A food-delivery operator wants hot meals to reach suburban gardens while the aircraft stays well above people, pets and washing lines. It needs an eight-rotor delivery drone with a winch. The drone flies out with a soft tote, hovers, sets the tote on the grass and leaves it there. The customer unhooks nothing. On the return flight it carries only its own equipment, and it lands on flat ground at the depot.

The tote takes two flat boxes, each 406 × 406 × 40 mm, which must stay level enough for pizza in cruise. Losing electrical power must never drop the load. If the line snags, the aircraft must be able to free itself. If all drive is lost, it must come down slowly rather than fall. It flies on dry days, but may meet a shower on the way home.

The maker is a small machining and assembly shop. It has no laminating room, and can look after at most three dedicated moulds or dies.

| Need | Target or limit |
|---|---|
| Payload | 4.0 kg |
| Delivery distance | 6 km out and 6 km back on one charge, at about 14 m/s |
| Hover height at delivery | at least 20 m |
| Lowering, and drawing in | 20 s each |
| Downward pull on the load's attachment, drawn in | 120 N |
| One rotor failed, full payload | still hovers |
| Take-off mass with payload | 20 kg at most |
| Span over turning rotors | 2.2 m at most |
| Hard landing without load | 3 g |
| Turn-round between flights | no tools |
| Volume | 100 a year |

# The design

**What the brief asks in numbers**

The payload, tote and hook weigh about 4.7 kg, so the line carries 46 N. I size flight at 18 kg, or 177 N. The first weight budget was 12.4 kg with an empty tote. Adding up the pieces gives nearer 14.2 kg, so the heavier figure governs.

**Decisions**

1. **Eight equal rotors of 483 mm.** Each hovers at 22 N and can give 40 N. If one fails, its opposite must keep pulling, for both turn the same way and yaw has to balance too. With 40 N from each of the four rotors nearest the gap, 33 N from the opposite one and 16.5 N from each of that one's neighbours, 4 × 40 + 33 + 2 × 16.5 = 226 N remains. Six such rotors would leave 4 × 40 = 160 N, which is too little.

2. **Four straight beams, crossed like a hash.** Eight radial arms would meet where the load must hang. With roots 150 mm from the centre, each would also carry 40 N × 558 mm = 22 N m into that joint. Here a motor overhangs its crossing by 385 mm, so the joint sees 15.4 N m. A 520 mm square stays open for winch and hull. The eight motors form an octagon, and neighbouring rotor discs clear by 57 mm.

3. **Aluminium box beams, 40 × 20 × 1 mm.** Laminate is ruled out by the shop. The tube is loaded most at the inner hub and rail bolts, 500 mm from a motor. A 6 mm hole there leaves about 1,000 mm³, so 20 N m gives 20 MPa. The half laps remove half the depth, so a gusset above and a splice below bridge each one. They carry 15.4 N m / 41.5 mm = 371 N. At the splice's rivet hole that is 371 / (14.9 × 1.5) = 17 MPa. A moulded node fills the corners, and four bolts clamp it to the leg socket.

4. **One motor above and one below each beam, leaning 5°.** The two rotor planes lie 131 mm apart. Each beam passes 270 mm from the centre, so the lean gives 22 N × sin 5° × 0.27 m = 0.52 N m of yaw. The directions of rotation make this add to the 0.55 N m of rotor torque.

5. **Direct-drive rotor motors.** Hover takes 0.55 N m against 0.7 rated. Full thrust takes 1.0 against a 1.2 peak. Two 688 bearings carry each bell, and there is no gearbox to maintain.

6. **Short legs and a tote that hangs below them.** The tote's base hangs about 190 mm lower than the feet. Legs long enough to clear it would nearly double the landing lever, from 117 to 212 mm. At 3 g each foot takes about 105 N. A 14 × 1 mm leg sees 105 × 117 / 124 mm³ = 99 MPa before the braces help. The price is that the loaded aircraft cannot stand on its feet: it needs a raised stand at the depot for loading and take-off.

7. **A winch driven directly by its motor.** On the full spool the line acts 15.5 mm from the axis, so holding takes 46 × 0.0155 = 0.71 N m. Lifting over the fairlead takes about 0.92, against 1.0 rated and 2.4 peak. A geared motor could be smaller, but would put teeth in the load path. The only gears, 18 to 90 teeth, drive the line guide. It lays the 1 mm line at 1.2 mm a turn, and 30 m fits in eight layers.

8. **Two holds that need no current.** A spring-applied brake of 1.3 N m holds the spool. With the hook home, a sprung pin catches its stem, and a solenoid must draw the pin before the line can run. A pyrotechnic cutter frees a snagged line.

9. **A hook that lets go by itself.** Weight holds it shut. Once the tote stands on the grass, a small spring turns the hook over and the handles fall off. An actuator on the hook would need power at the end of 25 m of line.

10. **A folding stay behind the tote.** At 14 m/s the drag is about ½ × 1.2 × 14² × 0.12 m² = 14 N, which would swing a loaded tote some 18° back. A tube frame with a cord net holds it back. A 30 N gas spring at 169 mm gives about 5 N m, or 11 N at the net. That acts at the upper box's edge, which meets the net only about 5° back; whether it is enough must be flown. The stay reaches about 150 mm below the feet, and the ground folds it on landing.

11. **Two batteries, on rails each side of the hull.** They hold 2 × 43.2 V × 8.4 Ah = 726 Wh. Hover draws about 50 A, so one pack behind its 80 A fuse can carry it alone. Two thumb screws hold each strap, and the packs unplug by hand.

12. **A parachute on the roof.** The unit is rated for 22 kg. Its bridles run to eye nuts on the rail bolts, so the cover never carries the canopy's pull. Two posts take the launcher's recoil into the front rail.

**Making**

- Three dedicated moulds and dies: moulds for the node (400 a year) and the nose cover (200), and a die for the motor bracket's profile (800). Both moulded pieces have draft and open toward the parting side.
- Beams, rails, legs and braces are sawn 6061 tube; all but the braces are drilled or milled afterwards.
- The hub plate, shelf, gussets and splices are laser-cut 6061. Trays and battery straps are folded 5052.
- Sockets, clamps, tips, masts, lower housing and winch base are sintered PA12. Their skewed holes and hollow shapes need no tool.
- Spool, coupler and dock are turned aluminium. The hook stem is 420 stainless, with a hardened head for the lock pin.
- The middle cover is ASA sheet bent hot over a form.
- Bought: motors, propellers, speed controllers, batteries, brake, reversing screw, solenoid, cutter, gas spring, parachute and avionics.

**Leads**

- Motor leads enter each beam through one oval grommet and pass through the open half of each crossing.
- Each battery feeds its own cut-off switch, then two linked power boards. Each board supplies four rotor controllers.
- The arming plug and the parachute trigger share one loop. Opening it cuts all nine motors and closes the winch brake.
- Leads to the middle cover lie in loops, so it lifts 110 mm before they are unplugged.

**Assembly and service**

1. Lap the beams; fit rivet nuts and grommets; bond and rivet the splices; add nodes, gussets and leg sockets.
2. Fit legs, clamps and braces, then the beam tips and motors.
3. Screw up the loaded hub plate, then the trays and rails.
4. Build the winch aside. Press in spool and guide screw while the bearings' inner rings can still be backed. Lower it in.
5. Add the avionics shelf, masts and pod, covers, lower housing and stay.
6. Fit propellers, batteries and tote last. For service, four screws and the parachute bridles' four shackles free the middle cover.

**Check against the brief**

| Target | Verdict |
|---|---|
| 4.0 kg, two boxes | To be tested at the coupler's set screws. The motor suffices: 0.92 N m to lift is close to 1.0 rated, but 21 W of heat for 14 s warms its 160 g stator by only about 5 °C. The boxes fit on a floor 420 mm square |
| 6 km and back | To be tested: 857 s at 2.2 kW takes 524 Wh, and two minutes' hover 73 Wh, of 726 Wh |
| 20 m hover | Met: 25 m of travel |
| 20 s each way | Met by calculation: at least 1.9 m/s over 20 m, then a slow last 0.3 m, about 14 s |
| 120 N, drawn in | To be tested: the hook sees about 25 MPa inside its bend; the lock's pin and the printed winch base need a proof pull |
| One rotor failed | To be tested. Thrust suffices, 226 N against 177 N, but the four hardest-worked motors then give 40 × 177 / 226 = 31.3 N and need 0.55 × 31.3 / 22 = 0.78 N m against 0.7 rated, so it must soon set the tote down by winch, and only then land; how long the windings bear this must be worked out, and control is untried |
| 20 kg | Not yet shown: 14.2 + 4.0 = 18.2 kg is an estimate, under a tenth below the limit; to be weighed with all leads |
| 2.2 m span | Met: 1.91 m |
| 3 g landing | To be tested: 99 MPa in the leg |
| No tools | Met: thumb screws and plugs |
| Load held without power | Not met with the line out. Docked, the pin and the well hold it. With the line out, the brake has 1.3 N m against 0.71, but a slack line lets the hook open, and in a fall the line goes slack. Before release the hook needs a damper on its pin that keeps it shut until the canopy has drawn the line tight again. The delay lengthens every set-down, and must be worked out and tested in a fall and on grass. The model still lacks this damper |
| Freeing a snag | To be tested with the cutter |
| Slow descent | To be tested from the 20 m hover, the lowest over a garden. Below that, at take-off and landing, the canopy may not open in time, so the depot must keep people clear of the pad. The unit's rating exceeds the loaded mass |
| Level in cruise | Not shown: the aircraft's nose-down pitch adds to the 5° before the net holds. The boxes' slope must be worked out, the stay set steeper if need be, and the result flown |
| Shower | To be tested: the hull is vented and not rainproof, so the power boards, the winch board and the encoder must be varnished, all but their contacts; the model doesn't call for this yet |
| 100 a year, three moulds or dies | Open: two moulds and one die make three, but the middle cover's bending form and the blocks that shape the tote's cloth come on top. The shop must say whether it counts them |

**Weak spots that remain**

- Just after the hook leaves the dock, with the spool still full, the brake slips above 1.3 / 0.0155 = 84 N, or 1.8 times the load's weight. The pull as the canopy opens must be worked out, and a stronger brake fitted if it is higher.
- All the winch motor's torque passes through two set screws on flats, which need a test at 2.4 N m.
- Aluminium in beams, plates and rails costs flight time.

design.py (build123d, millimetres) builds the pieces and their assembly, and ends with product, the parts list, where each made piece names the folder of its shop programs. Its other words: bodies: what moves as one, the first standing still; joins: how the copies of a body hold; joints: a tree, each at 0 in the pose drawn; after: joints that move first; holds_by: the pair that keeps a setting, or hand, or load; lifted: off the floor for this move; stops: copies that meet at the end of a range; loops: pins that close a linkage; couples: gears, screws, belts and cables; springs: their two ends; cables: drawn only; order: each copy with the way it comes from, and how far; show: about six seconds of the product at work; slack: loose by nature, but captive; bends: pressed aside as the other moves; yearly: how many are made in a year; spec: the ratings, loads, sizes and flows of such a product; drives: what moves each axis; tools: tool points with their payload; balances: it walks, flies, swims or balances; unit: two parts of one bought reducer or screw. Part 1 of 4:

FILE: design.py
"""Eight-rotor delivery drone with winch. Heights count from the middle of the beams; the nose points to -y."""
import math

from build123d import *


HOVER = 516.5  # the beams above the ground, as the tote lifts off it


def sin(degrees):
    return math.sin(math.radians(degrees))


def cos(degrees):
    return math.cos(math.radians(degrees))


def tan(degrees):
    return math.tan(math.radians(degrees))


M3_CLOSE, M3_CLEAR, M4_CLEAR = 3.1, 3.4, 4.5
CLINCH_HOLE = {3: 4.2, 4: 5.4}  # self-clinching nuts and standoffs
GLUE_GAP = 0.3  # on a printed socket's diameter
SKIN = 1.6  # wall of the covers
DRAFT, SHUT_OFF = 0.7, 3  # of the moulded pieces, and where core and cavity shut on each other
COVE, CORNER_R = SKIN / 2, 1.5 * SKIN  # inside and outside, where the walls of a moulded cover meet

# Beams: four straight box tubes, half-lapped into a hash whose tips make a regular octagon.
BEAM_W, BEAM_H, BEAM_WALL, BEAM_R = 20, 40, 1, 2
CROSS = 270  # from a beam's middle to its crossings, and to the aircraft's centre
REACH = 655  # from a beam's middle to its motors
FORK = CROSS / cos(45)  # radius of the crossings
MITRE = 13  # the middle of the 45 degree end lies so far past the motor
LAP_W, LAP_PLAY = 20.3, 0.1
HUB_BOLTS, RAIL_BOLT = (80, 115), 115  # from the crossing
RIVET_NUT_HOLE, RIVET_NUT_HEAD = 6, 1
PORT_AT, PORT_L, PORT_H = 88, 44, 18  # where the motor leads enter
LEAD_HOLE_AT, LEAD_HOLE = -52, 12  # where they leave, from the motor

# Nodes: each fills the corners of a crossing; four bolts clamp it between a gusset and a leg's socket.
NODE_ARM, NODE_W, NODE_BLEND, NODE_FLOOR = 45, 24.4, 31, 3
NODE_BOLT, GUSSET_T = 23.5, 1.5
SPLICE_ARM, SPLICE_W, SPLICE_R, RIVET_AT, RIVET_HOLE, RIVET_ROOM = 42.5, 19, 1.5, 33, 4.1, 9.5
RIVETS = [(RIVET_AT * cos(a), RIVET_AT * sin(a)) for a in range(45, 360, 90)]
NODE_WALL, NODE_CORE_R, SLEEVE_D = 1.7, 1.2, 7  # each corner is cored out, and its bolt runs in a sleeve
NODE_UNDER = -BEAM_H / 2 - NODE_FLOOR
SOCKET_RIM = 1.2  # the land at the edge of the flare
SOCKET_FLARE = [(NODE_UNDER - SOCKET_RIM, -3, 23), (-33, -6, 16.5), (-47, -4, 13)]  # height, offset, radius
GATE_ROOM_D, GATE_ROOM_H = 8, 1  # in the socket's top, for the stub of the node's sprue
SOCKET_OUT, SOCKET_DROP, SOCKET_D, SOCKET_DEEP, SOCKET_BOLT = 3, 63, 21, 36, 10

# Legs and braces.
LEG_D, TUBE_WALL, LEG_SPLAY, LEG_L, FOOT_H = 14, 1, 27, 288, 6
BRACE_D, BRACE_STOP, LOW_BRACE, HIGH_BRACE = 8, 12, -252, -140
CLAMP_D, CLAMP_UP, CLAMP_DOWN, CLAMP_SLIT, CLAMP_EAR = 19, 22, 17, 1.5, 10
BRACE_SOCKET_D, BRACE_SOCKET_L, WEB = 12.5, 28, 3
PINCH_AT = (10.5, -11)  # the pinch bolt: out from the leg, and along it

# Tips: x runs outward from the motor's axis, z toward the motor.
CANT = 5  # every rotor leans inward along its beam
TIP_END, TIP_FULL, TIP_TAIL, TIP_PLAY, TIP_RIM = 36, -28, -76, 0.2, 2
TAIL_BOLT = (-68, -7)
BRACKET_Z, BRACKET_W, BRACKET_T, BRACKET_CORNER, BRACKET_EYE = 24.5, 44, 3, 13, 14
CHEEK_T, CHEEK_H, CHEEK_TOE, CHEEK_HEEL, CHEEK_LEAD_IN = 2.5, 27, 5, 9, 0.8
CHEEK_BOLTS = [(-16, -20.5), (2, -11.5)]
POST_H = 8

# Outrunner 6606, 150 KV; four M3 on a 35 circle, and a seat with a 6 pilot and two M3 at 20.
MOTOR_D, MOTOR_H, MOTOR_BOLTS, PROP_BOLTS, PILOT_D = 74, 24, 35, 20, 6
STATOR_D, STACK, SLOTS, POLES = 66, 6, 24, 28
MOTOR_BEARINGS = (2, 14)
MOTOR_OUTLET = (-33, 0, -0.5)
PROP_D, HUB_L, HUB_W, HUB_H = 483, 66, 22, 12
BLADE = [(28, 15, 5.5, 0), (42, 20, 5, 12), (56, 37, 4.5, 20), (72, 49, 4, 21), (93, 49, 3.5, 17), (118, 44, 3, 13), (148, 37, 2.5, 10),
         (178, 30, 2, 8), (204, 23, 1.6, 7), (226, 16, 1.3, 6), (PROP_D / 2, 7, 1, 6)]  # radius, chord, thickness, pitch angle
AEROFOIL = [(0, 0), (0, 1.3), (0.45, 1.3), (1, 0)]  # a face of the blade, as a Bezier curve over chord and thickness
BLADE_ANGLES = [15, 85, 0, 0, 70, -10, 100, 5]

# Hub: a floor plate between the near and far crossings, on two cross rails.
PLATE_T = 1.5
FLOOR = -BEAM_H / 2 - RIVET_NUT_HEAD
BELLY = FLOOR - PLATE_T
HUB_EDGE = [(94, 104), (109, 116), (109, 138), (94, 150), (94, 302), (55, 341), (41, 327), (30, 305)]  # one quarter
SLOT_W = 9
HUB_SLOTS = [(s * x, y, 30) for x in (30, 43, 56) for s in (-1, 1) for y in (-168, 168)] + [(x, 20, 90) for x in (68, 81)]  # cooling air: x, y, length
WELL_D = 46
RAIL_W, RAIL_H, RAIL_WALL, RAIL_R, RAIL_L = 15, 15, 1.5, 1, 618
RAIL_Y = RAIL_BOLT * cos(45)
RAIL_END_BOLT = FORK - RAIL_Y
MOUNT_X, MOUNT_Y = 40, 100  # the winch mount: four M4 on 80 x 100
RAIL_KEYHOLE, RAIL_NUT_HOLE, WASHER_D, WASHER_T = 7.5, 8.5, 12, 1
RAIL_UNDER = BELLY - RAIL_H
RAIL_SLEEVE_D, RAIL_SLEEVE_WALL, RAIL_SLEEVE_HOLE, RAIL_SLEEVE_L = 7, 1.4, 7.1, RAIL_H - RAIL_WALL
EYE_BOSS, EYE_R, EYE_WIRE = 8, 7, 4  # the parachute's eye nuts, on the rails' bolts

# Batteries: 12S2P of 21700 cells, one each side, in trays on the rails.
BATTERY_X, BATTERY, SOCKET_PROUD = 187, (150, 132, 52), 12  # the cells take 141 x 127 x 43; the protection board lies on them, and the sockets stand outside
TRAY_BOLT, TRAY_HALF, TRAY_HEEL, TRAY_EAR, LIP_W, LIP_H, RELIEF = 108, 90, 99, 18, 90, 10, 3
TRAY_WINDOW, TRAY_WINDOW_AT = (52, 44), (32, 28)
HOLD_X, HOLD_W, PAD_T, PAD_SQUEEZE, PAD_L = 215, 20, 2, 0.6, 110
BEND_R = 1.5
PLUG_Z, SENSE_X, SENSE_Z = 12, 62, 8
PLUG_Y = -BATTERY[1] / 2 - SOCKET_PROUD
PLUG_GRIP = 0.04  # a plug's nose over its socket

# Hull: y, half width, top, shoulder radius.
HULL = [(135, 93, 76, 30), (143, 93, 76, 30), (175, 92, 68, 31), (208, 89, 55, 30), (240, 85, 38, 27), (270, 79, 16, 20)]  # top
HULL_LEAN, SEAM, HULL_LIP = 2, 0.3, 6
HOOD_T, TAB_W, TAB_END = 2, 16, 107  # the middle cover and its feet
FLUTE_W, COVER_FOOT, GILLS = 7.6, 2, range(176, 230, 12)
COVER_BOLTS = [(x, y) for x in (-101.5, 101.5) for y in (-127, 127)]
NOSE_BOLTS = [(x * a, y) for a, y in ((87.5, 156), (79, 244)) for x in (-1, 1)]
LEAD_NOTCH_Y, AERIAL_NOTCH = -74, (-104, 34)
FINGER_GAP = 11.4  # no opening lets a 12 mm finger in
KEEL = [(-122, 30, 12, 7), (-98, 46, 23, 12), (-55, 52, 24, 12), (0, 54, 24, 12), (55, 50, 24, 12), (110, 37, 21, 10), (163, 23, 14, 7), (216, 12, 9, 4)]  # y, half width, depth, radius
KEEL_BOLTS = [(-16, -108), (16, -108), (-30, -38), (30, -38), (-16, 55), (16, 55), (0, 128), (0, 182)]
KEEL_BOSSES = (22, 22, 23, 23, 23, 23, 20.5, 13.5)
FUNNEL_D, THROAT_Z = 80, -36  # down to there the well stays round the docked hook's horn, and keeps it shut

# Stay: a trapezoid that keeps the tote from blowing back, and folds on landing.
STAY_PIVOT = Vector(0, -50, -38)
STAY_LEAN, STAY_FOLD, STAY_SPLAY, STAY_TOP, STAY_BAR, STAY_L = 42, 22, 26, 58, 170, 518
STAY_D, BAR_D, BOW, BOW_R = 8, 6, 7, 1000
KNUCKLE_D, KNUCKLE_W, KNUCKLE_L, KNUCKLE_STOP = 24, 9.6, 46, 18
CORNER_L, CORNER_STOP, BOW_STOP, TEE_L, TEE_STOP = 40, 10, 14, 30, 7
PIVOT_L = 10
ROD_TIES, BAR_TIES = (415, 467), (48, 100)  # along the tubes; they hold the net
NET_CORD, NET_ROWS, NET_MESH = 1, (465, 500), 105
STRUT_TOP, STRUT_LUG, STRUT_TUBE, STRUT_EYE = Vector(0, 205, -48), 12, 86, 4  # upper end

# Winch
WINCH_X, SPOOL_Y, SPOOL_Z, ROD_Z, EYE_Z = 2, 95, 20, 36, 45
SPOOL_CORE, SPOOL_W, SPOOL_FLANGE, FLANGE_T, WOUND_D = 16, 61, 44, 2, 32  # 30 m of line in eight layers of 50 turns
JOURNAL, SHOULDER, FLAT = 6, 8.4, 2.5
SIDE_X, SIDE_T, END_PLAY, BEARING_D, BEARING_W, BEARING_LIP = 38, 6, 0.05, 15, 5, 12
SIDE_EDGE = [(-56, -33), (19, -33), (19, 28), (-42, 28), (-56, 18)]  # about the spool's axis
SIDE_FEET, SIDE_WINDOW, SIDE_R = (-47, 4), (-22, -17, 16, 20), 6
DRIVE_END, GEAR_END = -53, 72  # the spool's journals
WINCH_STACK, WINCH_SEAT, WINCH_PINS = 12, -54, 24  # outrunner 6612: its base is the rotors', its seat has two M3 at 24
COUPLER_D, COUPLER_T, COUPLER_HUB, COUPLER_L, COUPLER_GAP, COUPLER_TAP = 38, 6, 14, 8.5, 0.5, 10
BUSH_D, BUSH_L, PIN_D, PIN_L = 9, 5, 5, 6
MOTOR_PLATE_T, MOTOR_PLATE_R, MOTOR_PLATE_FOOT, MOTOR_FEET, SUNK_D = 5, 23, 18, (-12, 12), 6.8
RIB_TOP, BASE_T, PLINTH_FRONT, PLINTH_WALL = -13, 2.5, -26, 2
BRAKE_D, BRAKE_L, BRAKE_BOLTS, BRAKE_HUB, BRAKE_HUB_L, BRAKE_SCREW_Z = 56, 14, 49, 12, 19, 16.6
BRAKE_X = SIDE_X + SIDE_T
BRAKE_SPOTS = [(BRAKE_BOLTS / 2 * cos(a), BRAKE_BOLTS / 2 * sin(a)) for a in (60, 180, 300)]
ENCODER_BOLTS, ENCODER_POST, ENCODER_T = [(10, -8), (10, 8)], 20, 2
MODULE, PINION_TEETH, WHEEL_TEETH, BACKLASH = 0.8, 18, 90, 0.05
WHEEL_W, WHEEL_HUB, WHEEL_L, PINION_W, PINION_HUB, PINION_L, SET_SCREW_Z = 4, 18, 10, 4.5, 12, 12, 7
PINION_X = BRAKE_X + BRAKE_HUB_L
GUIDE_END = PINION_X + WHEEL_W
BEARING_PRESS, SLIP = 0.015, 0.03
MAGNET_D, MAGNET_T = 6, 3
LINE_HOLE = (10.5, 2)  # radius, diameter; the knot lies in the 5.5 gap between flange and plate
GUIDE_LEAD, GUIDE_D, GUIDE_TURNS, ROD_D, ROD_SEAT = 6, 10, 10, 4, 4  # through 5 : 1, the guide lays the 1 mm line at 1.2 a turn
DROP = 25000
GEAR_RATIO = WHEEL_TEETH / PINION_TEETH
GEAR_CENTRES = MODULE * (PINION_TEETH + WHEEL_TEETH) / 2
LINE_A_DEGREE = math.pi * (SPOOL_CORE + WOUND_D) / 2 / 360
TRAVERSE = GUIDE_LEAD * GUIDE_TURNS
GUIDE_Y, GUIDE_Z = SPOOL_Y - GEAR_CENTRES, SPOOL_Z
GUIDE_AT = Vector(-GEAR_CENTRES, 0)
ROD_AT = Vector(-GEAR_CENTRES, ROD_Z - SPOOL_Z)

# Dock and hook stem; the dock's mouth lies at the beams' middle
DOCK_D, DOCK_H, DOCK_FLANGE, DOCK_T, DOCK_BOLTS, DOCK_BORE = 26, 47, 48, 3, 39, 10.3
MOUTH_R, MOUTH_Z = 5, 8.5  # the swinging line runs on this radius; above it the bore guides the locked stem over 14.5
DOCK_MOUTH = [(10, 0), (8.2, 1.8), (7.4, 4.2), (DOCK_BORE / 2 + MOUTH_R * (1 - cos(45)), MOUTH_Z - MOUTH_R * sin(45)), (DOCK_BORE / 2, MOUTH_Z)]
FAIRLEAD_BORE, CUTTER_NOSE, CUTTER_HOLE = 2.5, 6.5, 5  # from fairlead to mouth the line stays clear of the cutter
LOCK_Z, SENSOR_Z, CUTTER_Z, LOCK_STROKE = 17.7, 21.5, 39, 5
PLUNGER_END, PLUNGER_CONE, PLUNGER_TIP = 29, 7, 2  # the lock's plunger ends in a cone and is drawn into a conical pole
STEM_D, STEM_NECK, STEM_TOP, STEM_CATCH, STEM_LAND, STEM_CONE, LINE_EYE, EYE_DOWN = 10, 5, 32, 20, 3, 5, 1.6, 2.5
CLIP_Z, CLIP_GROOVE, CLIP_W = -0.2, 7, 1
WEIGHT_D, WEIGHT_TOP, WEIGHT_BOTTOM = 32, -17, -27
CLEVIS_D, CLEVIS_SLOT, CLEVIS_END, HOOK_PIN_Z, HOOK_PIN = 18, 9.4, -56, -51, 4
COLLAR_D, COLLAR_T, COLLAR_SKIRT, COLLAR_BORE, CUSHION = 24, 3.8, 14, 10.2, 3
SPRING_WIRE, SPRING_D, SPRING_FREE, SPRING_COILS = 1.4, 17.6, 17, 3
SPRING_L = CLIP_Z - COLLAR_T - WEIGHT_TOP
COLLAR_L = CLIP_Z - WEIGHT_TOP - CUSHION

# Hook, over y and z from its pin. The load hangs in an eye under the pin, and holds the horn shut against the stem's weight.
# Set down, the tote pulls with less than 1 N: a spring then turns the hook over, and the handles drop off the horn
HOOK_W, HOOK_EYE, HOOK_RING, HOOK_BOSS, HOOK_BORE, HOOK_EDGE = 8, 6, 13, 5.5, 4.3, 1.2
HOOK_SEAT, PRONG_RISE, SHANK_LEAN = Vector(1.5, -12), 60, 45
HORN = [(-13, 0), (-WEIGHT_D / 2, 23), (-WEIGHT_D / 2, 26.5), (-18, 26.5), (-21.5, 19), (-21.5, 3)]
HOOK_OPEN = math.degrees(math.asin((WEIGHT_BOTTOM - HOOK_PIN_Z - HOOK_RING) / HOOK_SEAT.length) - math.atan2(HOOK_SEAT.Y, HOOK_SEAT.X))  # its back meets the weight
TRIP_WIRE, TRIP_R, TRIP_COILS, TRIP_L, TRIP_LEG, TRIP_TANG, TRIP_BEND, TRIP_WOUND = 0.5, 3.5, 8, 4, 8, 2.5, 0.5, 215  # 12 N mm shut, 4 open

# Tote, from the centre of the hook's eye.
STRAP_W, STRAP_SPLAY, STRAP_ARCH, STRAP_GRIP, STRAP_SEAT, STRAP_GATHER, STRAP_END, STRAP_LEAN, CLOTH = 28, 18, 8, 7, -4.2, 35, -150, 2.2, 1
MOUTH_HALF, ZIP_W = 7, 8  # a zip in each side seam lets the panels fold down for loading
TOTE = [(-423, 210, 3, 213), (-385, 210, 18, 218), (-353, 209, 30, 219), (-321, 207, 29, 214), (-289, 204, 22, 188), (-257, 201, 17, 143),
        (-225, 199, 13, 90), (-199, 197, 10, 48), (-179, 196, 8, 22), (-164, 195, 7, 10), (-151, 195, 7, MOUTH_HALF)]  # height, half the panel's width, gusset's bulge, half depth
TOTE_MOUTH, TOTE_SEAM, TOTE_FLOOR, TOTE_BELLY, TOTE_SAG_R = -131, -394, -399, -419, 900
BOARD_L, BOARD_T = 420, 1.5  # the tote's floor
SWING = (-10, 7, 4)

# Top side.
CHUTE_Y, CHUTE_D, CHUTE_H, CHUTE_BOLTS, CHUTE_BEAD = -62, 148, 28, 132, 1
CANOPY = [(71, CHUTE_H), (71, 42), (68.5, 47), (62, 53.5), (50, 57), (0, 59)]  # packed, it fills its lid: radius, height
LAUNCHER_D, LAUNCHER_H = 112, 20.5  # the can's lower part, with spring and trigger, reaches down through the roof
RECOIL_H, RECOIL_STUD = 35, 8  # two posts end just under it, and take its recoil into the front rail
CAP = [(78, 21), (77, 30), (73, 44), (66, 55), (52, 60), (0, 62)]  # radius, height over the roof
CAP_CLIPS, CAP_BARB, CAP_BARB_ARC = 4, 0.6, 10  # the arc in degrees
GASKET_D, GASKET_W, GASKET_T, GASKET_SQUEEZE, ROOF_PORT = 142, 14.5, 1, 0.15, LAUNCHER_D + 0.6
STUB_Z, STUB_OUT, STUB_H, STROBE_Y = 10, 22, 38, 85
STUB_X, STUB_NICHE = 60, (30, 16)  # the aerial's socket lies in a niche of the can
GNSS_X, GNSS_Z, GNSS, ANTENNA_D, ANTENNA_H, GNSS_BOLTS = 315, 67, (76, 44, 29), 20, 60, 34
FOOT_T, SEAT_T, STALK = 9, 5, (12, 24)  # the feet of masts and pod, a receiver's seat, and the root of its stalk
POD_X, POD_Y, POD, POD_BOLTS, POD_FLOOR, LID_T = -348, -44, (66, 26, 100), (14, 53, 82), 4, 2
TIES = (41, -74)  # along the two near beams

# Electrics
ESC, ESC_X, ESC_Y, ESC_BOLTS = (30, 56, 14), (-54, -18, 18, 54), 228, 40
WINCH_ESC = (-66, 0)
POWER_BOARD, POWER_Y, POWER_BOLTS = (150, 50), 162, [(-70, 20), (70, 20), (-32, -19), (32, -19)]
FEED_X, FEED_Y, FEED_POLES, OUTLET_Y = (-60, 0, 60), -17.5, 14, 0  # on a power board: three pairs of M5 terminals, and the row of outlets
PCB_T, POWER_T, PCB_R, PCB_HOLE, STANDOFF_H, POWER_POST_H = 1.6, 2, 3, 3.2, 8, 12  # the fuses' blades end 5 over the floor
SWITCH, SWITCH_X, SWITCH_Y, SWITCH_BOLTS = (38, 52, 18), (-64, 0), -70, 44
ARM_AT, ARM_BOLTS = (87, -104), 12
RANGE, RANGE_Y, RANGE_BOLTS, RANGE_TILT = (36, 20, 14), -286, 16, 18  # it looks ahead of the swinging tote
WEDGE_H, WEDGE_EAR, WEDGE_FLOOR = 7, 3, 2
WEDGE_BOLTS = [(x, RANGE_Y) for x in (-23, 23)]
SHELF_H, SHELF, SHELF_Y = 40, (152, 150), -109
SHELF_TOP = FLOOR + SHELF_H + PLATE_T
SHELF_POSTS = [(x, y) for x in (-MOUNT_X, MOUNT_X) for y in (-RAIL_Y, -126)]
PILOT, PILOT_Y, DAMPER_H = (80, 40, 22), -56, 6
COMPUTER, COMPUTER_Y, COMPUTER_BOLTS = (96, 48, 22), -158, (80, 32)
REGULATOR, REGULATOR_X, REGULATOR_BOLTS = (22, 40, 12), 61, 28
WINCH_BOARD, WINCH_BOARD_Y, WINCH_BOARD_BOLTS = (72, 40), -101, (63, 31)
WINCH_PORTS = {"cutter": (-20, 14), "sensor": (-9, 14), "encoder": (5, 14), "lock": (20, 14), "drive": (-15, -14), "pilot": (0, -14), "supply": (14, -14)}
AUX_AT = (36, OUTLET_Y)  # the winch branch on a power board
FLOOR_PORTS = [(52, -104), (0, RANGE_Y + 21)]
WINCH_BOLTS = [(x, y) for x in (-MOUNT_X, MOUNT_X) for y in (RAIL_Y, RAIL_Y - MOUNT_Y)]
ESC_SPOTS = [(x, y) for y in (-ESC_Y, ESC_Y) for x in ESC_X] + [WINCH_ESC]
POWER_POSTS = [(s * x, s * (POWER_Y + y)) for s in (-1, 1) for x, y in POWER_BOLTS]
WINCH_BOARD_POSTS = [(a * WINCH_BOARD_BOLTS[0] / 2, WINCH_BOARD_Y + b * WINCH_BOARD_BOLTS[1] / 2) for a in (-1, 1) for b in (-1, 1)]
FLOOR_BOLTS = ([(x, y + s * ESC_BOLTS / 2) for x, y in ESC_SPOTS for s in (-1, 1)] + [(x, SWITCH_Y + s * SWITCH_BOLTS / 2) for x in SWITCH_X for s in (-1, 1)]
               + [(ARM_AT[0], ARM_AT[1] + s * ARM_BOLTS / 2) for s in (-1, 1)])
SHELF_BOLTS = ([(a * COMPUTER_BOLTS[0] / 2, COMPUTER_Y + b * COMPUTER_BOLTS[1] / 2) for a in (-1, 1) for b in (-1, 1)]
               + [(a * REGULATOR_X, WINCH_BOARD_Y + b * REGULATOR_BOLTS / 2) for a in (-1, 1) for b in (-1, 1)])
COVER_SPOTS = COVER_BOLTS + [(s * x, s * y) for s in (-1, 1) for x, y in NOSE_BOLTS]
BEAM_BOLTS = [(a * s * cos(45), b * (FORK - s * cos(45))) for s in HUB_BOLTS for a in (-1, 1) for b in (-1, 1)]

UP, DOWN = (Align.CENTER, Align.CENTER, Align.MIN), (Align.CENTER, Align.CENTER, Align.MAX)
CUT = Mode.SUBTRACT
X, Y, Z = Vector(1, 0, 0), Vector(0, 1, 0), Vector(0, 0, 1)


def facing(origin, way):
    """A place whose z axis points that way."""
    return Location(Plane(origin=origin, z_dir=way))


def peg(start, way, d, length, mode=Mode.ADD):
    """A round boss, or a hole, from start."""
    with Locations(facing(start, way)):
        Cylinder(d / 2, length, align=UP, mode=mode)


def socket(mouth, way, d, depth, lead_in=0.5):
    """A hole with a lead-in chamfer."""
    peg(mouth, way, d, depth, CUT)
    with Locations(facing(mouth, way)):
        Cone(d / 2 + lead_in, d / 2, lead_in, align=UP, mode=CUT)


def polygon(points, plane=Plane.XZ, radius=0):
    with BuildSketch(plane) as face:
        Polygon(*points, align=None)
        if radius:
            fillet(face.vertices(), radius)
    return face.sketch


def turned(*profile):
    """A plain round piece from its half section: radius, height."""
    with BuildPart() as piece:
        revolve(polygon(profile), Axis.Z)
    return piece.part


def tube(d, wall, length):
    with BuildPart() as piece:
        with BuildSketch():
            Circle(d / 2)
            Circle(d / 2 - wall, mode=CUT)
        extrude(amount=length)
    return piece.part


# ---------------------------------------------------------------- airframe

def tip_place(up):
    """A beam's end in the beam's own axes: up is 1 for the motor on top, -1 for the one that hangs."""
    return Pos(-REACH, 0, 0) * Rot(0, 0, 180) if up > 0 else Pos(REACH, 0, 0) * Rot(180, 0, 0)


def bracket_place(up):
    return Pos(0, 0, BRACKET_Z) * Rot(0, -up * CANT, 0)


def tip_bolts(up):
    return [(bracket_place(up) * Pos(x, 0, z)).position for x, z in CHEEK_BOLTS] + [Vector(TAIL_BOLT[0], 0, TAIL_BOLT[1])]


def beam_nuts(lap):
    """Rivet nuts along a beam's underside: the hub plate's at one crossing, a rail's at the other."""
    return [-lap * (CROSS - s) for s in HUB_BOLTS] + [lap * (CROSS - RAIL_BOLT)]


BEAM_RIVETS = [a * CROSS + b * RIVET_AT for a in (-1, 1) for b in (-1, 1)]


def beam(lap):
    """lap is 1 for a beam that is notched from above, -1 from below."""
    with BuildPart() as piece:
        with BuildSketch(Plane.YZ):
            RectangleRounded(BEAM_W, BEAM_H, BEAM_R)
            RectangleRounded(BEAM_W - 2 * BEAM_WALL, BEAM_H - 2 * BEAM_WALL, BEAM_R - BEAM_WALL, mode=CUT)
        extrude(amount=REACH + MITRE + BEAM_H, both=True)
        ends = [(s * (REACH + MITRE) - z, z) for s, z in ((-1, -BEAM_H), (1, -BEAM_H), (1, BEAM_H), (-1, BEAM_H))]
        extrude(polygon(ends), BEAM_W, both=True, mode=Mode.INTERSECT)
        with Locations(*[(s * CROSS, 0, lap * (BEAM_H / 2 - LAP_PLAY)) for s in (-1, 1)]):
            Box(LAP_W, 2 * BEAM_W, BEAM_H, mode=CUT)
        with BuildSketch(Plane.XZ), Locations((-lap * (CROSS - PORT_AT), 0)):
            SlotOverall(PORT_L, PORT_H)
        extrude(amount=-BEAM_W, mode=CUT)
        for x in beam_nuts(lap):
            peg((x, 0, 0), -Z, RIVET_NUT_HOLE, BEAM_H, CUT)
        for x in BEAM_RIVETS:
            peg((x, 0, -BEAM_H), Z, RIVET_HOLE, 2 * BEAM_H, CUT)
        for up in (1, -1):
            peg((tip_place(up) * Pos(LEAD_HOLE_AT, 0, 0)).position, Z * up, LEAD_HOLE, BEAM_H, CUT)
            for bolt in tip_bolts(up):
                peg((tip_place(up) * Pos(bolt)).position - Y * BEAM_W, Y, M3_CLOSE, 2 * BEAM_W, CUT)
    return piece.part


def make_lower_beam():
    return beam(1)


def make_upper_beam():
    return beam(-1)


def node_outline(plane):
    with BuildSketch(plane) as cross:
        Rectangle(2 * NODE_ARM, NODE_W, rotation=45)
        Rectangle(2 * NODE_ARM, NODE_W, rotation=-45)
        fillet(cross.vertices().sort_by_distance((0, 0, 0))[:4], NODE_BLEND)
    return cross.sketch


LEG_UP = Vector(-sin(LEG_SPLAY), 0, cos(LEG_SPLAY))
SOCKET_MOUTH = Vector(SOCKET_OUT, 0, -SOCKET_DROP)


def node_ends():
    """What lies within the four arms' ends. They lean, for the core shuts on the cavity across the channels' mouths"""
    side = 2 * (NODE_ARM + tan(SHUT_OFF))
    with BuildPart() as solid:
        with BuildSketch(Plane.XY.offset(BEAM_H / 2 + 1)):
            Rectangle(side, side, rotation=45)
        extrude(amount=-BEAM_H - NODE_FLOOR - 2, taper=SHUT_OFF)
    return solid.part


def node_outside():
    with BuildPart() as solid:
        extrude(node_outline(Plane.XY.offset(BEAM_H / 2)), NODE_UNDER - BEAM_H / 2, taper=DRAFT)
        add(node_ends(), mode=Mode.INTERSECT)
    return solid.part


def node_room():
    """The beams' channels and the four cored corners, all open to the top, and the holes in the floor for bolts and rivet heads."""
    core_face = LAP_W / 2 + BEAM_H * tan(DRAFT) + NODE_WALL
    with BuildSketch(Plane.XY.offset(BEAM_H / 2 + 1)) as cores:
        add(node_outline(Plane.XY))
        offset(amount=-NODE_WALL)
        for angle in (45, -45):
            Rectangle(2 * NODE_ARM, 2 * core_face, rotation=angle, mode=CUT)
        fillet(cores.vertices(), NODE_CORE_R)
    with BuildPart() as solid:
        for angle in (45, -45):
            with BuildSketch(Plane.XY.offset(-BEAM_H / 2 - GUSSET_T)):
                Rectangle(2 * NODE_ARM + 10, LAP_W, rotation=angle)
            extrude(amount=BEAM_H + GUSSET_T + 1, taper=-DRAFT)
        add(node_ends(), mode=Mode.INTERSECT)
        extrude(cores.sketch, BEAM_H + 1, -Z, taper=DRAFT)
        with Locations(Z * -BEAM_H / 2), PolarLocations(NODE_BOLT, 4):
            Cylinder(M4_CLEAR / 2, NODE_FLOOR, align=DOWN)
        with Locations(Z * -BEAM_H / 2), Locations(*RIVETS):
            Cylinder(RIVET_ROOM / 2, NODE_FLOOR, align=DOWN)
    return solid.part


def make_node():
    with BuildPart() as piece:
        add(node_outside())
        add(node_room(), mode=CUT)
    return piece.part


def make_leg_socket():
    """x points outward."""
    with BuildPart() as piece:
        for z, x, r in SOCKET_FLARE:
            with BuildSketch(Plane((x, 0, z))):
                Circle(r)
        with BuildSketch(Plane(SOCKET_MOUTH, x_dir=Y.cross(LEG_UP), z_dir=LEG_UP)):
            Circle(SOCKET_D / 2)
        loft()
        extrude(piece.faces().sort_by(Axis.Z)[-1], SOCKET_RIM)
        with BuildSketch(Plane.XY.offset(NODE_UNDER)), PolarLocations(NODE_BOLT - 5, 4):
            SlotCenterToCenter(10, 10.4)
        extrude(amount=-9.5, taper=3)
        bolt = SOCKET_MOUTH + LEG_UP * SOCKET_BOLT
        peg(bolt - Y * 12.5, Y, 8, 25)  # seats for the cross bolt and its nut
        socket(SOCKET_MOUTH, LEG_UP, LEG_D + GLUE_GAP, SOCKET_DEEP)
        peg(bolt - Y * SOCKET_D, Y, M3_CLEAR, 2 * SOCKET_D, CUT)
        with Locations((0, 0, NODE_UNDER)), PolarLocations(NODE_BOLT, 4):
            Cylinder(2.5, 8, align=DOWN, mode=CUT)  # heat-set inserts M4
        peg(Z * NODE_UNDER, -Z, GATE_ROOM_D, GATE_ROOM_H, CUT)
    return piece.part


def make_gusset():
    with BuildPart() as piece:
        extrude(node_outline(Plane.XY), GUSSET_T)
        with PolarLocations(NODE_BOLT, 4):
            Hole(M4_CLEAR / 2)
        with Locations(*RIVETS):
            Hole(RIVET_HOLE / 2)
    return piece.part


def make_splice():
    """Lies under a crossing, in the node's channels."""
    with BuildPart() as piece:
        with BuildSketch() as cross:
            for angle in (45, -45):
                Rectangle(2 * SPLICE_ARM, SPLICE_W, rotation=angle)
            fillet(cross.vertices(), SPLICE_R)
        extrude(amount=GUSSET_T)
        with Locations(*RIVETS):
            Hole(RIVET_HOLE / 2)
    return piece.part


def tip(up):
    """Closes the beam's mitred end, and fills the tube where the bolts cross it."""
    top, half = BEAM_H / 2 - BEAM_WALL - TIP_PLAY, BEAM_W / 2 - BEAM_WALL - TIP_PLAY
    head = [(MITRE - BEAM_H / 2, -BEAM_H / 2), (TIP_END, -BEAM_H / 2), (TIP_END, BEAM_H / 2), (MITRE + BEAM_H / 2, BEAM_H / 2)]
    plug = [(MITRE - top + 1, -top), (MITRE + top + 1, top), (TIP_FULL, top), (TIP_FULL - 6, -1), (TIP_TAIL, -1), (TIP_TAIL, -top)]
    with BuildPart() as piece:
        extrude(polygon(plug), half, both=True)
        chamfer(piece.edges().filter_by(Axis.X).filter_by(lambda e: abs(e.center().Z) > top - 1), 1)
        chamfer(piece.faces().sort_by(Axis.X)[0].edges(), 0.5)
        with BuildSketch(Plane.XZ, mode=Mode.PRIVATE) as pocket:
            Polygon(*plug, align=None)
            offset(amount=-TIP_RIM, kind=Kind.INTERSECTION)
            with Locations(*[(b.X, b.Z) for b in tip_bolts(up)]):
                Circle(5, mode=CUT)
        for side in (-1, 1):
            extrude(Pos(Y * side * TIP_RIM / 2) * pocket.sketch, half, Y * side, mode=CUT)
        extrude(polygon(head), BEAM_W / 2, both=True)
        fillet(piece.faces().sort_by(Axis.X)[-1].edges().filter_by(Axis.Z), BEAM_R)
        recess = [(MITRE - 11, -17), (TIP_END - 3, -17), (TIP_END - 3, 14)]
        for side in (-1, 1):
            extrude(polygon(recess, Plane.XZ.offset(-side * 4), 2), half, Y * side, mode=CUT)
        with BuildSketch(Plane.XZ), Locations((TIP_END - 8, -6)):
            SlotOverall(16, 7, rotation=90)
        extrude(amount=BEAM_W, both=True, mode=CUT)
        for bolt in tip_bolts(up):
            peg(bolt - Y * BEAM_W, Y, M3_CLEAR, 2 * BEAM_W, CUT)
    return piece.part


def make_upper_tip():
    return tip(1)


def make_lower_tip():
    return tip(-1)


CHEEK_OUT = LAP_W / 2 + CHEEK_T
BRACKET_SECTION = [(s * y, z) for s, order in ((1, 1), (-1, -1)) for y, z in
                   [(LAP_W / 2, 0), (LAP_W / 2, CHEEK_LEAD_IN - CHEEK_H), (LAP_W / 2 + CHEEK_LEAD_IN, -CHEEK_H), (CHEEK_OUT, -CHEEK_H), (CHEEK_OUT, 0),
                    (BRACKET_W / 2, 0), (BRACKET_W / 2, BRACKET_T)][::order]]
CHEEK_SLOPE = [(CHEEK_HEEL - BRACKET_W / 2, -CHEEK_H), (BRACKET_W / 2, -CHEEK_TOE)]


def make_motor_bracket():
    with BuildPart() as piece:
        extrude(polygon(BRACKET_SECTION, Plane.YZ), BRACKET_W / 2, both=True)
        extrude(polygon(CHEEK_SLOPE + [(BRACKET_W / 2, -CHEEK_H)]), BRACKET_W, both=True, mode=CUT)
        for a in (-1, 1):
            for b in (-1, 1):
                x, y = a * BRACKET_W / 2, b * BRACKET_W / 2
                corner = [(x, y), (x - a * BRACKET_CORNER, y), (x, b * CHEEK_OUT)]
                extrude(polygon(corner, Plane.XY), BRACKET_T, Z, mode=CUT)
        with PolarLocations(MOTOR_BOLTS / 2, 4):
            Hole(M3_CLEAR / 2)
        Hole(BRACKET_EYE / 2)
        for x, z in CHEEK_BOLTS:  # close holes, here and in the beam, set the cant
            peg((x, -BRACKET_W, z), Y, M3_CLOSE, 2 * BRACKET_W, CUT)
    return piece.part


# ---------------------------------------------------------------- legs

def leg_radius(z):
    return FORK + SOCKET_OUT - (z + SOCKET_DROP) * tan(LEG_SPLAY)


def brace_length(z):
    return round(leg_radius(z) / cos(45) - 2 * BRACE_STOP - 0.3, 1)


def make_leg():
    """z runs down the leg from its top."""
    with BuildPart() as piece:
        add(tube(LEG_D, TUBE_WALL, LEG_L))
        peg((0, -LEG_D, SOCKET_DEEP - SOCKET_BOLT), Y, M3_CLEAR, 2 * LEG_D, CUT)
    return piece.part


def make_low_brace():
    return tube(BRACE_D, TUBE_WALL, brace_length(LOW_BRACE))


def make_high_brace():
    return tube(BRACE_D, TUBE_WALL, brace_length(HIGH_BRACE))


def brace_clamp(sides):
    """A slit collar along z, with a socket for a level brace on each of those sides; x points outward."""
    out, along = PINCH_AT
    with BuildPart() as piece:
        peg((0, 0, -CLAMP_DOWN), Z, CLAMP_D, CLAMP_UP + CLAMP_DOWN)
        chamfer(piece.edges().filter_by(GeomType.CIRCLE), 0.8)
        with BuildSketch(Plane.XZ), Locations((out - 3, along)):
            SlotCenterToCenter(6, 8)
        extrude(amount=CLAMP_EAR / 2, both=True)
        for side in sides:
            way = Vector(-cos(45), side * sin(45), 0).rotate(Axis.Y, LEG_SPLAY)
            level = Vector(way.X, way.Y, 0)
            peg((0, 0, 0), way, BRACE_SOCKET_D, BRACE_SOCKET_L)
            end = BRACE_SOCKET_L - 2
            web = [(0, 0), (end * level.length, end * way.Z), (end * level.length - 2, end * way.Z + 5), (CLAMP_D / 2 - 1, CLAMP_UP - 1), (0, CLAMP_UP - 1)]
            extrude(polygon(web, Plane((0, 0, 0), x_dir=level, z_dir=level.cross(Z))), WEB / 2, both=True)
            socket(way * BRACE_SOCKET_L, -way, BRACE_D + GLUE_GAP, BRACE_SOCKET_L - BRACE_STOP)
        socket((0, 0, -CLAMP_DOWN), Z, LEG_D + 0.2, CLAMP_UP + CLAMP_DOWN)
        Box(CLAMP_D, CLAMP_SLIT, 3 * CLAMP_UP, align=(Align.MIN, Align.CENTER, Align.CENTER), mode=CUT)
        peg((out, -CLAMP_D, along), Y, M3_CLEAR, 2 * CLAMP_D, CUT)
        for side in (-1, 1):
            peg((out + 0.6, side * CLAMP_EAR / 2, along), Y * side, 7.6, CLAMP_D, CUT)  # spot faces
    return piece.part


def make_double_clamp():
    return brace_clamp((1, -1))


def make_left_clamp():
    return brace_clamp((1,))


def make_right_clamp():
    with BuildPart() as piece:
        add(mirror(make_left_clamp(), Plane.XZ, mode=Mode.PRIVATE))
    return piece.part


# ---------------------------------------------------------------- hub

HUB_HOLES = ([(p, M4_CLEAR) for p in BEAM_BOLTS + WINCH_BOLTS + SHELF_POSTS] + [(p, CLINCH_HOLE[3]) for p in POWER_POSTS + KEEL_BOLTS + WEDGE_BOLTS + COVER_SPOTS]
             + [(p, M3_CLEAR) for p in FLOOR_BOLTS] + [(p, LEAD_HOLE) for p in FLOOR_PORTS] + [((0, 0), WELL_D)])


def make_hub_plate():
    edge = [(a * x, b * y) for a, b in ((1, 1), (-1, 1), (-1, -1), (1, -1)) for x, y in HUB_EDGE[::a * b]]
    with BuildPart() as piece:
        with BuildSketch():
            add(polygon(edge, Plane.XY, 5))
            for spot, d in HUB_HOLES:
                with Locations(spot):
                    Circle(d / 2, mode=CUT)
            for x, y, long in HUB_SLOTS:
                with Locations((x, y)):
                    SlotOverall(long, SLOT_W, rotation=90, mode=CUT)
        extrude(amount=PLATE_T)
    return piece.part


def make_shelf():
    """Carries the avionics over the front power board"""
    with BuildPart() as piece:
        with BuildSketch():
            RectangleRounded(*SHELF, 8)
            for spots, d in ((SHELF_POSTS, M4_CLEAR), (SHELF_BOLTS, M3_CLEAR), (WINCH_BOARD_POSTS, CLINCH_HOLE[3])):
                with Locations(*[(x, y - SHELF_Y) for x, y in spots]):
                    Circle(d / 2, mode=CUT)
            with Locations(*[(0, y - SHELF_Y) for y in (PILOT_Y, WINCH_BOARD_Y, COMPUTER_Y)]):
                RectangleRounded(48, 26, 6, mode=CUT)
        extrude(amount=PLATE_T)
    return piece.part


RANGE_SEAT = Pos(0, 0, -WEDGE_H) * Rot(180 - RANGE_TILT, 0, 0)  # on its wedge; z looks down and ahead


def make_range_wedge():
    """Hangs under the hub plate, and tilts the rangefinder forward"""
    wide, deep, _ = RANGE
    with BuildPart() as piece:
        with BuildSketch():
            RectangleRounded(wide, deep, 5)
        extrude(amount=-2 * WEDGE_H)
        split(bisect_by=Plane(RANGE_SEAT), keep=Keep.BOTTOM)
        with BuildSketch():
            SlotCenterToCenter(2 * WEDGE_BOLTS[1][0], 10)
        extrude(amount=-WEDGE_EAR)
        for x, _ in WEDGE_BOLTS:
            peg((x, 0, 0), -Z, M3_CLEAR, WEDGE_EAR, CUT)
        with Locations(RANGE_SEAT), GridLocations(RANGE_BOLTS, 0, 2, 1):
            Cylinder(M3_CLEAR / 2, WEDGE_FLOOR, align=DOWN, mode=CUT)
            with Locations(Z * -WEDGE_FLOOR):
                Cylinder(3.3, 2 * WEDGE_H, align=DOWN, mode=CUT)
    return piece.part


RAIL_BOLTS = [s * x for x in (MOUNT_X, TRAY_BOLT) for s in (-1, 1)]


def make_rail():
    """Its bolts go through sleeves that fill the holes in its upper wall; only at its ends, where it isn't bent, is the lower wall opened for a screw's head."""
    with BuildPart() as piece:
        with BuildSketch(Plane.YZ):
            RectangleRounded(RAIL_W, RAIL_H, RAIL_R)
            Rectangle(RAIL_W - 2 * RAIL_WALL, RAIL_H - 2 * RAIL_WALL, mode=CUT)
        extrude(amount=RAIL_L / 2, both=True)
        for x in RAIL_BOLTS:
            peg((x, 0, 0), Z, RAIL_SLEEVE_HOLE, RAIL_H, CUT)
            peg((x, 0, 0), -Z, M4_CLEAR, RAIL_H, CUT)
        for side in (-1, 1):
            peg((side * RAIL_END_BOLT, 0, 0), Z, M4_CLEAR, RAIL_H, CUT)
            peg((side * RAIL_END_BOLT, 0, 0), -Z, RAIL_KEYHOLE, RAIL_H, CUT)
            peg((side * HOLD_X, 0, 0), Z, RAIL_NUT_HOLE, RAIL_H, CUT)
    return piece.part


def make_rail_sleeve():
    """Stands on a rail's lower wall, so that the bolt can't crush the tube"""
    return tube(RAIL_SLEEVE_D, RAIL_SLEEVE_WALL, RAIL_SLEEVE_L)


LIP_X = BATTERY[0] / 2 + 0.5  # the lips' inner faces
TRAY_ROOT = LIP_X - BEND_R - 2  # where the reliefs end
TRAY_SIDE = [(TRAY_ROOT, LIP_W / 2), (TRAY_ROOT, LIP_W / 2 + RELIEF), (LIP_X + PLATE_T, LIP_W / 2 + RELIEF), (LIP_X + PLATE_T, TRAY_HALF - TRAY_EAR),
             (RAIL_L / 2 - BATTERY_X, TRAY_HALF - TRAY_EAR), (RAIL_L / 2 - BATTERY_X, TRAY_HALF), (TRAY_HEEL - BATTERY_X, TRAY_HALF),
             (TRAY_HEEL - BATTERY_X, LIP_W / 2 + RELIEF), (-TRAY_ROOT, LIP_W / 2 + RELIEF), (-TRAY_ROOT, LIP_W / 2)]
TRAY_HOLES = [((x - BATTERY_X, s * RAIL_Y), d) for x, d in ((TRAY_BOLT, M4_CLEAR), (HOLD_X, CLINCH_HOLE[4]), (RAIL_END_BOLT, M4_CLEAR)) for s in (-1, 1)]


def tray_windows():
    with BuildSketch() as windows, GridLocations(2 * TRAY_WINDOW_AT[0], 2 * TRAY_WINDOW_AT[1], 2, 2):
        RectangleRounded(*TRAY_WINDOW, 6)
    return windows.sketch


def make_battery_tray():
    """x points outward."""
    with BuildPart() as piece:
        with BuildSketch(Plane.XZ) as section:
            Rectangle(2 * (LIP_X + PLATE_T), LIP_H, align=(Align.CENTER, Align.MIN))
            fillet(section.vertices().group_by(Axis.Y)[0], BEND_R + PLATE_T)
            with Locations((0, PLATE_T)):
                RectangleRounded(2 * LIP_X, 2 * LIP_H, BEND_R, align=(Align.CENTER, Align.MIN), mode=CUT)
        extrude(amount=LIP_W / 2, both=True)
        for side in (-1, 1):
            extrude(polygon([(x, side * y) for x, y in TRAY_SIDE], Plane.XY), PLATE_T, Z)
        for spot, d in TRAY_HOLES:
            with Locations(spot):
                Hole(d / 2)
        extrude(tray_windows(), PLATE_T, mode=CUT)
    return piece.part


HOLD_IN, HOLD_H = BATTERY[1] / 2 + 0.5, BATTERY[2] + PAD_T - PAD_SQUEEZE


def make_battery_strap():
    """A hat that two thumb screws draw down on the tray."""
    with BuildPart() as piece:
        with BuildSketch(Plane.YZ) as hat:
            half = [(HOLD_IN, HOLD_H), (HOLD_IN, 0), (TRAY_HALF, 0), (TRAY_HALF, PLATE_T), (HOLD_IN + PLATE_T, PLATE_T), (HOLD_IN + PLATE_T, HOLD_H + PLATE_T)]
            Polygon(*half, *[(-y, z) for y, z in half[::-1]], align=None)
            for corners, radius in (((half[0], half[4]), BEND_R), ((half[1], half[5]), BEND_R + PLATE_T)):
                fillet([v for v in hat.vertices() if any(math.dist((abs(v.X), v.Y), c) < 0.01 for c in corners)], radius)
        extrude(amount=HOLD_W / 2, both=True)
        with GridLocations(0, 2 * RAIL_Y, 1, 2):
            Hole(M4_CLEAR / 2)
    return piece.part


def make_strap_pad():
    with BuildPart() as piece:
        with BuildSketch():
            RectangleRounded(HOLD_W - 2, PAD_L, 2)
        extrude(amount=PAD_T)
    return piece.part


# ---------------------------------------------------------------- covers

def arch(y, half, high, radius, inset=0.0, foot=FLOOR, way=1):
    """A section of the hull at y, standing on foot (way 1) or hanging from it (-1); inset gives the room inside."""
    base, crown = half - inset, half - inset - high * tan(HULL_LEAN)
    low, top = foot - way * bool(inset), foot + way * (high - inset)
    with BuildSketch(Plane.XZ.offset(-y)) as section:
        Polygon((-base, low), (base, low), (crown, top), (-crown, top), align=None)
        fillet(section.vertices().group_by(Axis.Y)[-1 if way > 0 else 0], radius - inset)
    return section.sketch


def hull_section(row, y=None, inset=0.0):
    return arch(row[0] if y is None else y, row[1], row[2] - FLOOR, row[3], inset)


def between(start, end):
    """The side view of a stretch of hull whose ends lean together for draft."""
    high = 2 * HULL[0][2]
    return polygon([(start, FLOOR), (end, FLOOR), (end - high * tan(DRAFT), FLOOR + high), (start + high * tan(DRAFT), FLOOR + high)], Plane.YZ)


def flutes(spots, grow, foot):
    """Niches in the side walls, each down to the foot that a screw holds"""
    with BuildPart() as solid:
        with BuildSketch(Plane.XY.offset(foot)), Locations(*[(x + math.copysign(10, x), y) for x, y in spots]):
            SlotCenterToCenter(20, FLUTE_W + 2 * grow)
        extrude(amount=HULL[0][2] - foot + 1, taper=-DRAFT)
        fillet(solid.edges().group_by(Axis.Z)[0], COVE)
    return solid.part


def off_floor(edges):
    return edges.filter_by(lambda edge: edge.center().Z > FLOOR + 1)

def notch(x, y, wide, long, high, radius):
    """The core's steel that leaves an opening in a cover's lower edge."""
    with BuildPart() as solid:
        with BuildSketch(Plane((x, y, FLOOR))):
            Rectangle(wide, long)
        extrude(amount=high, taper=3)
        fillet(solid.faces().sort_by(Axis.Z)[-1].edges().filter_by(Axis.X if abs(x) > 0 else Axis.Y), radius)
    return solid.part


ROOF = HULL[0][2]
CHUTE_Z = ROOF + GASKET_T - GASKET_SQUEEZE
CHUTE_SPOTS = [(CHUTE_BOLTS / 2 * cos(a), CHUTE_Y + CHUTE_BOLTS / 2 * sin(a)) for a in (45, 135, 225, 315)]
ACROSS = 2 * HULL[0][1]
ROOF_HOLES = [(p, M3_CLEAR) for p in CHUTE_SPOTS] + [((0, STROBE_Y), 12.2), ((0, CHUTE_Y), ROOF_PORT)]


def wall_openings(side):
    """What is cut out of one side wall of the middle cover, drawn over y and z"""
    end = HULL[0][0]
    with BuildSketch() as openings:
        with Locations((LEAD_NOTCH_Y, FLOOR)):
            SlotOverall(82, FINGER_GAP, rotation=90)  # battery leads
        with Locations((AERIAL_NOTCH[0], FLOOR)):
            SlotCenterToCenter(2 * (AERIAL_NOTCH[1] - FLOOR), FINGER_GAP, rotation=90)  # receivers' and modems' leads
        with Locations((70, 18)), GridLocations(9, 0, 6, 1):
            SlotOverall(30, 3, rotation=75)  # winch vents
        with Locations((0, FLOOR)), GridLocations(2 * (end - TAB_W) - RELIEF, 0, 2, 1):
            SlotOverall(16, RELIEF, rotation=90)
        if side > 0:
            with Locations((ARM_AT[1] - 1, FLOOR)):
                RectangleRounded(26, 30, 2)
    return openings.sketch


def make_middle_cover():
    """A sheet bent hot, with four feet; it covers the winch and the avionics, and carries the parachute."""
    end, half = HULL[0][:2]
    lean, knee = tan(HULL_LEAN), 3 * HOOD_T
    foot = [(half - HOOD_T, 0), (TAB_END, 0), (TAB_END, HOOD_T), (half - HOOD_T * lean, HOOD_T), (half - knee * lean, knee), (half - HOOD_T - knee * lean, knee)]
    with BuildPart() as piece:
        extrude(hull_section(HULL[0], 0), end, both=True)
        extrude(hull_section(HULL[0], 0, HOOD_T), end, both=True, mode=CUT)
        with Locations((0, 0, FLOOR)), GridLocations(0, 2 * end, 1, 2):
            Box(2 * ACROSS, 2 * TAB_W, knee, align=UP, mode=CUT)
        for side in (-1, 1):
            with BuildSketch(Plane.XZ) as section:
                Polygon(*[(side * x, FLOOR + z) for x, z in foot[::side]], align=None)
                for (x, z), radius in ((foot[0], 2 * HOOD_T), (foot[3], HOOD_T)):
                    fillet(section.vertices().sort_by_distance((side * x, FLOOR + z, 0))[0], radius)
            for way in (-1, 1):
                extrude(Pos(Y * way * end) * section.sketch, TAB_W, Y * -way)
            extrude(Plane.YZ * wall_openings(side), ACROSS, X * side, mode=CUT)
        for spot, d in ROOF_HOLES:
            peg((*spot, ROOF), -Z, d, HOOD_T, CUT)
        for spot in COVER_BOLTS:
            peg((*spot, FLOOR), Z, M3_CLEAR, HOOD_T, CUT)
    return piece.part


def make_roof_gasket():
    """Seals the parachute on the roof, round its launcher and screws"""
    with BuildPart() as piece:
        add(tube(GASKET_D, GASKET_W, GASKET_T))
        with PolarLocations(CHUTE_BOLTS / 2, 4, 45):
            Hole(M3_CLEAR / 2)
    return piece.part


def nose_outside():
    first, last = HULL[0][0] + SEAM, HULL[-1][0]
    with BuildPart() as lip:  # under the middle cover
        extrude(hull_section(HULL[0], first, HOOD_T + SEAM), 2 * HULL_LIP, both=True)
        extrude(between(first - HULL_LIP, first + 4), ACROSS, both=True, mode=Mode.INTERSECT)
    with BuildPart() as solid:
        extrude(hull_section(HULL[0], first - 1), HULL[1][0] - first + 1, Y)
        loft([hull_section(row) for row in HULL[1:]])
        extrude(between(first, last - SEAM), ACROSS, both=True, mode=Mode.INTERSECT)
        fillet(off_floor(solid.faces().sort_by(Axis.Y)[-1].edges()), CORNER_R)
        add(lip.part)
        fillet(off_floor(solid.edges(Select.NEW)), COVE)
        add(flutes(NOSE_BOLTS, 0, FLOOR + COVER_FOOT), mode=CUT)
        fillet(solid.edges(Select.NEW), CORNER_R)
        for spot in NOSE_BOLTS:
            peg((*spot, FLOOR), Z, M3_CLEAR, COVER_FOOT, CUT)
    return solid.part


def nose_room():
    first, last = HULL[0][0] + SEAM, HULL[-1][0]
    with BuildPart() as throat:
        extrude(hull_section(HULL[0], first, HOOD_T + SEAM + SKIN), 3 * HULL_LIP, both=True)
        extrude(between(first - 2 * HULL_LIP, first + 2 * HULL_LIP), ACROSS, both=True, mode=Mode.INTERSECT)
    with BuildPart() as solid:
        extrude(hull_section(HULL[0], first, SKIN), HULL[1][0] - first, Y)
        loft([hull_section(row, inset=SKIN + 0.3 * (k > 0)) for k, row in enumerate(HULL[1:])])
        extrude(between(first + SKIN, last - SEAM - SKIN), ACROSS, both=True, mode=Mode.INTERSECT)
        for end in (0, -1):
            fillet(off_floor(solid.faces().sort_by(Axis.Y)[end].edges()), COVE)
        add(flutes(NOSE_BOLTS, SKIN, FLOOR - 2), mode=CUT)
        fillet(off_floor(solid.edges(Select.NEW)), COVE)
        add(throat.part)
        add(notch(0, last, 130, 20, FINGER_GAP, 4))  # air and motor leads
        for y in GILLS:
            for side in (-1, 1):
                add(notch(side * (HULL[0][1] - 5), y, 20, 7, 16, 2))
    return solid.part


def make_nose_cover():
    """Covers a power board and four speed controllers."""
    with BuildPart() as piece:
        add(nose_outside())
        add(nose_room(), mode=CUT)
    return piece.part


def make_lower_housing():
    """Under the hub: the funnel that leads the hook home, and the stay's pivots."""
    deep, pivot_face = KEEL[3][2], STAY_TOP - PIVOT_L / 2
    inner = [(y + SKIN * ((k == 0) - (k == len(KEEL) - 1)), *rest) for k, (y, *rest) in enumerate(KEEL)]
    with BuildPart() as piece:
        loft([arch(*row, foot=BELLY, way=-1) for row in KEEL])
        loft([arch(*row, SKIN, BELLY, -1) for row in inner], mode=CUT)
        throat, mouth = WELL_D / 2, FUNNEL_D / 2
        revolve(polygon([(0, BELLY), (throat + 2, BELLY), (throat + 2, THROAT_Z + 1.5), (mouth + 2, BELLY - deep + 1), (0, BELLY - deep + 1)]), Axis.Z)
        revolve(polygon([(0, BELLY), (throat, BELLY), (throat, THROAT_Z), (mouth - 1, BELLY - deep + 0.5), (mouth, BELLY - deep - 1), (0, BELLY - deep - 1)]), Axis.Z, mode=CUT)
        for side in (-1, 1):
            peg(STAY_PIVOT + X * side * pivot_face, X * -side, KNUCKLE_D - 4, 14)
            peg(STAY_PIVOT + X * side * pivot_face, X * -side, 6, 11, CUT)  # heat-set insert M5
            cheek = [(STRUT_TOP.Y - 6, BELLY), (STRUT_TOP.Y - 6, STRUT_TOP.Z - 5.5), (STRUT_TOP.Y + 6, STRUT_TOP.Z - 5.5), (STRUT_TOP.Y + 9, BELLY)]
            extrude(polygon(cheek, Plane.YZ.offset(side * (STRUT_EYE / 2 + 0.3))), 3.7, X * side)
        peg(STRUT_TOP - X * 10, X, 4.3, 20, CUT)
        for (x, y), high in zip(KEEL_BOLTS, KEEL_BOSSES):
            peg((x, y, BELLY), -Z, 10.5, high)
        for x, y in KEEL_BOLTS:
            peg((x, y, BELLY), -Z, M3_CLEAR, 4, CUT)
            peg((x, y, BELLY - 3), -Z, 7, 30, CUT)
        with Locations((0, 0, BELLY)), GridLocations(0, 2 * RAIL_Y, 1, 2):
            Box(120, RAIL_W + 1, RAIL_H + 0.5, align=DOWN, mode=CUT)
            with GridLocations(2 * MOUNT_X + 20, 0, 2, 1):  # the rails' bolts
                Box(WASHER_D + 21, RAIL_W + 1, 2 * deep, align=DOWN, mode=CUT)
    return piece.part


def make_top_cover():
    """The parachute's lid; its rim flexes between four barbs, which let go when the canopy is thrown. z counts from the parachute's base."""
    bead, grip = CHUTE_D / 2 + CHUTE_BEAD, CHUTE_H - 3
    with BuildPart() as piece:
        with BuildSketch(Plane.XZ):
            with BuildLine():
                Spline(*CAP, tangents=[(0, 1), (-1, 0)])
                inside = [(max(r - SKIN * k, 0), z - SKIN * (1 - k * k) ** 0.5) for (r, z), k in zip(CAP, (1, 1, 0.9, 0.6, 0.2, 0))]
                Spline(*inside, tangents=[(0, 1), (-1, 0)])
                Line(CAP[0], inside[0])
                Line(CAP[-1], inside[-1])
            make_face()
        revolve(axis=Axis.Z)
        rim, waist, shoulder = [(r - SKIN / 2, z) for r, z in CAP[:3]]  # in the middle of the wall
        barb = [(rim[0], rim[1] + 0.3), (waist[0], grip), (bead, grip), (bead - CAP_BARB, grip - 1), (bead + 1, rim[1] + 0.3)]
        rest = [(bead - 3, CHUTE_H), (waist[0], CHUTE_H), shoulder, (bead - 3, shoulder[1])]
        for k in range(CAP_CLIPS):
            revolve(polygon(barb, Plane.XZ.rotated((0, 0, 360 / CAP_CLIPS * k))), Axis.Z, CAP_BARB_ARC)
            revolve(polygon(rest, Plane.XZ.rotated((0, 0, 360 / CAP_CLIPS * (k + 0.5)))), Axis.Z, 3)
    return piece.part


DECK = BEAM_H / 2 + GUSSET_T  # top of the gussets


def make_mast():
    """Carries a satellite receiver; x points outward from the crossing."""
    top = Vector(GNSS_X - FORK, 0, GNSS_Z)
    root, half = Vector(top.X + 18, 0, DECK + FOOT_T - 1), STALK[1] / 2 + 1
    with BuildPart() as piece:
        extrude(polygon([(6, -NODE_BOLT - 9), (8, -NODE_BOLT + 4), (-NODE_BOLT, half), (root.X - 9, half), (root.X - 9, -half), (-8, -NODE_BOLT - 9)], Plane.XY.offset(DECK), 4), FOOT_T, Z)
        for centre, less in ((root, 0), (top + Vector(4, 0, 1 - SEAT_T), 1)):
            with BuildSketch(Plane(centre)):
                Ellipse(STALK[0] / 2 - less, STALK[1] / 2 - less)
        loft()
        with BuildSketch(Plane(top)):
            RectangleRounded(22, GNSS_BOLTS + 10, 5)
            with GridLocations(0, GNSS_BOLTS, 1, 2):
                Circle(M3_CLEAR / 2, mode=CUT)
        extrude(amount=-SEAT_T)
        for spot in ((-NODE_BOLT, 0), (0, -NODE_BOLT)):
            peg((*spot, DECK), Z, M4_CLEAR, FOOT_T, CUT)
        for spot in RIVETS:
            peg((*spot, DECK), Z, RIVET_ROOM, 2, CUT)
    return piece.part


def make_modem_pod():
    """Stands on the left crossing, open toward the nose; from the crossing's centre."""
    wide, deep, high = POD
    centre = Vector(POD_X + FORK, POD_Y, DECK)
    front = centre - Y * deep / 2
    with BuildPart() as piece:
        with BuildSketch(Plane(front, x_dir=X, z_dir=-Y)):
            RectangleRounded(wide, high, 5, align=(Align.CENTER, Align.MIN))
        extrude(amount=-deep)
        fillet(piece.faces().sort_by(Axis.Y)[-1].edges(), 2)
        foot = [(-NODE_BOLT - 8, 7), (-NODE_BOLT + 5, 7), (8, -NODE_BOLT + 4), (centre.X, POD_Y + 10), (centre.X, POD_Y), (-4, POD_Y), (-NODE_BOLT - 8, -6)]
        extrude(polygon(foot, Plane.XY.offset(DECK), 3), FOOT_T, Z)
        with BuildSketch(Plane(front + Z * POD_FLOOR, x_dir=X, z_dir=-Y)):
            RectangleRounded(wide - 2 * SKIN, high - POD_FLOOR - SKIN, 5 - SKIN, align=(Align.CENTER, Align.MIN))
            with Locations(*[(0, z - POD_FLOOR) for z in POD_BOLTS]):
                Circle(4.5, mode=CUT)
        extrude(amount=2 - deep, mode=CUT)
        for z in POD_BOLTS:
            peg(front + Z * z, Y, 4, 8, CUT)  # heat-set inserts M3
        peg(centre + Vector(0, 3, 10), X, 7, wide, CUT)  # the lead's way out
        for spot in ((-NODE_BOLT, 0), (0, -NODE_BOLT)):
            peg((*spot, DECK), Z, M4_CLEAR, FOOT_T, CUT)
        for spot in RIVETS:
            peg((*spot, DECK), Z, RIVET_ROOM, 2, CUT)
    return piece.part
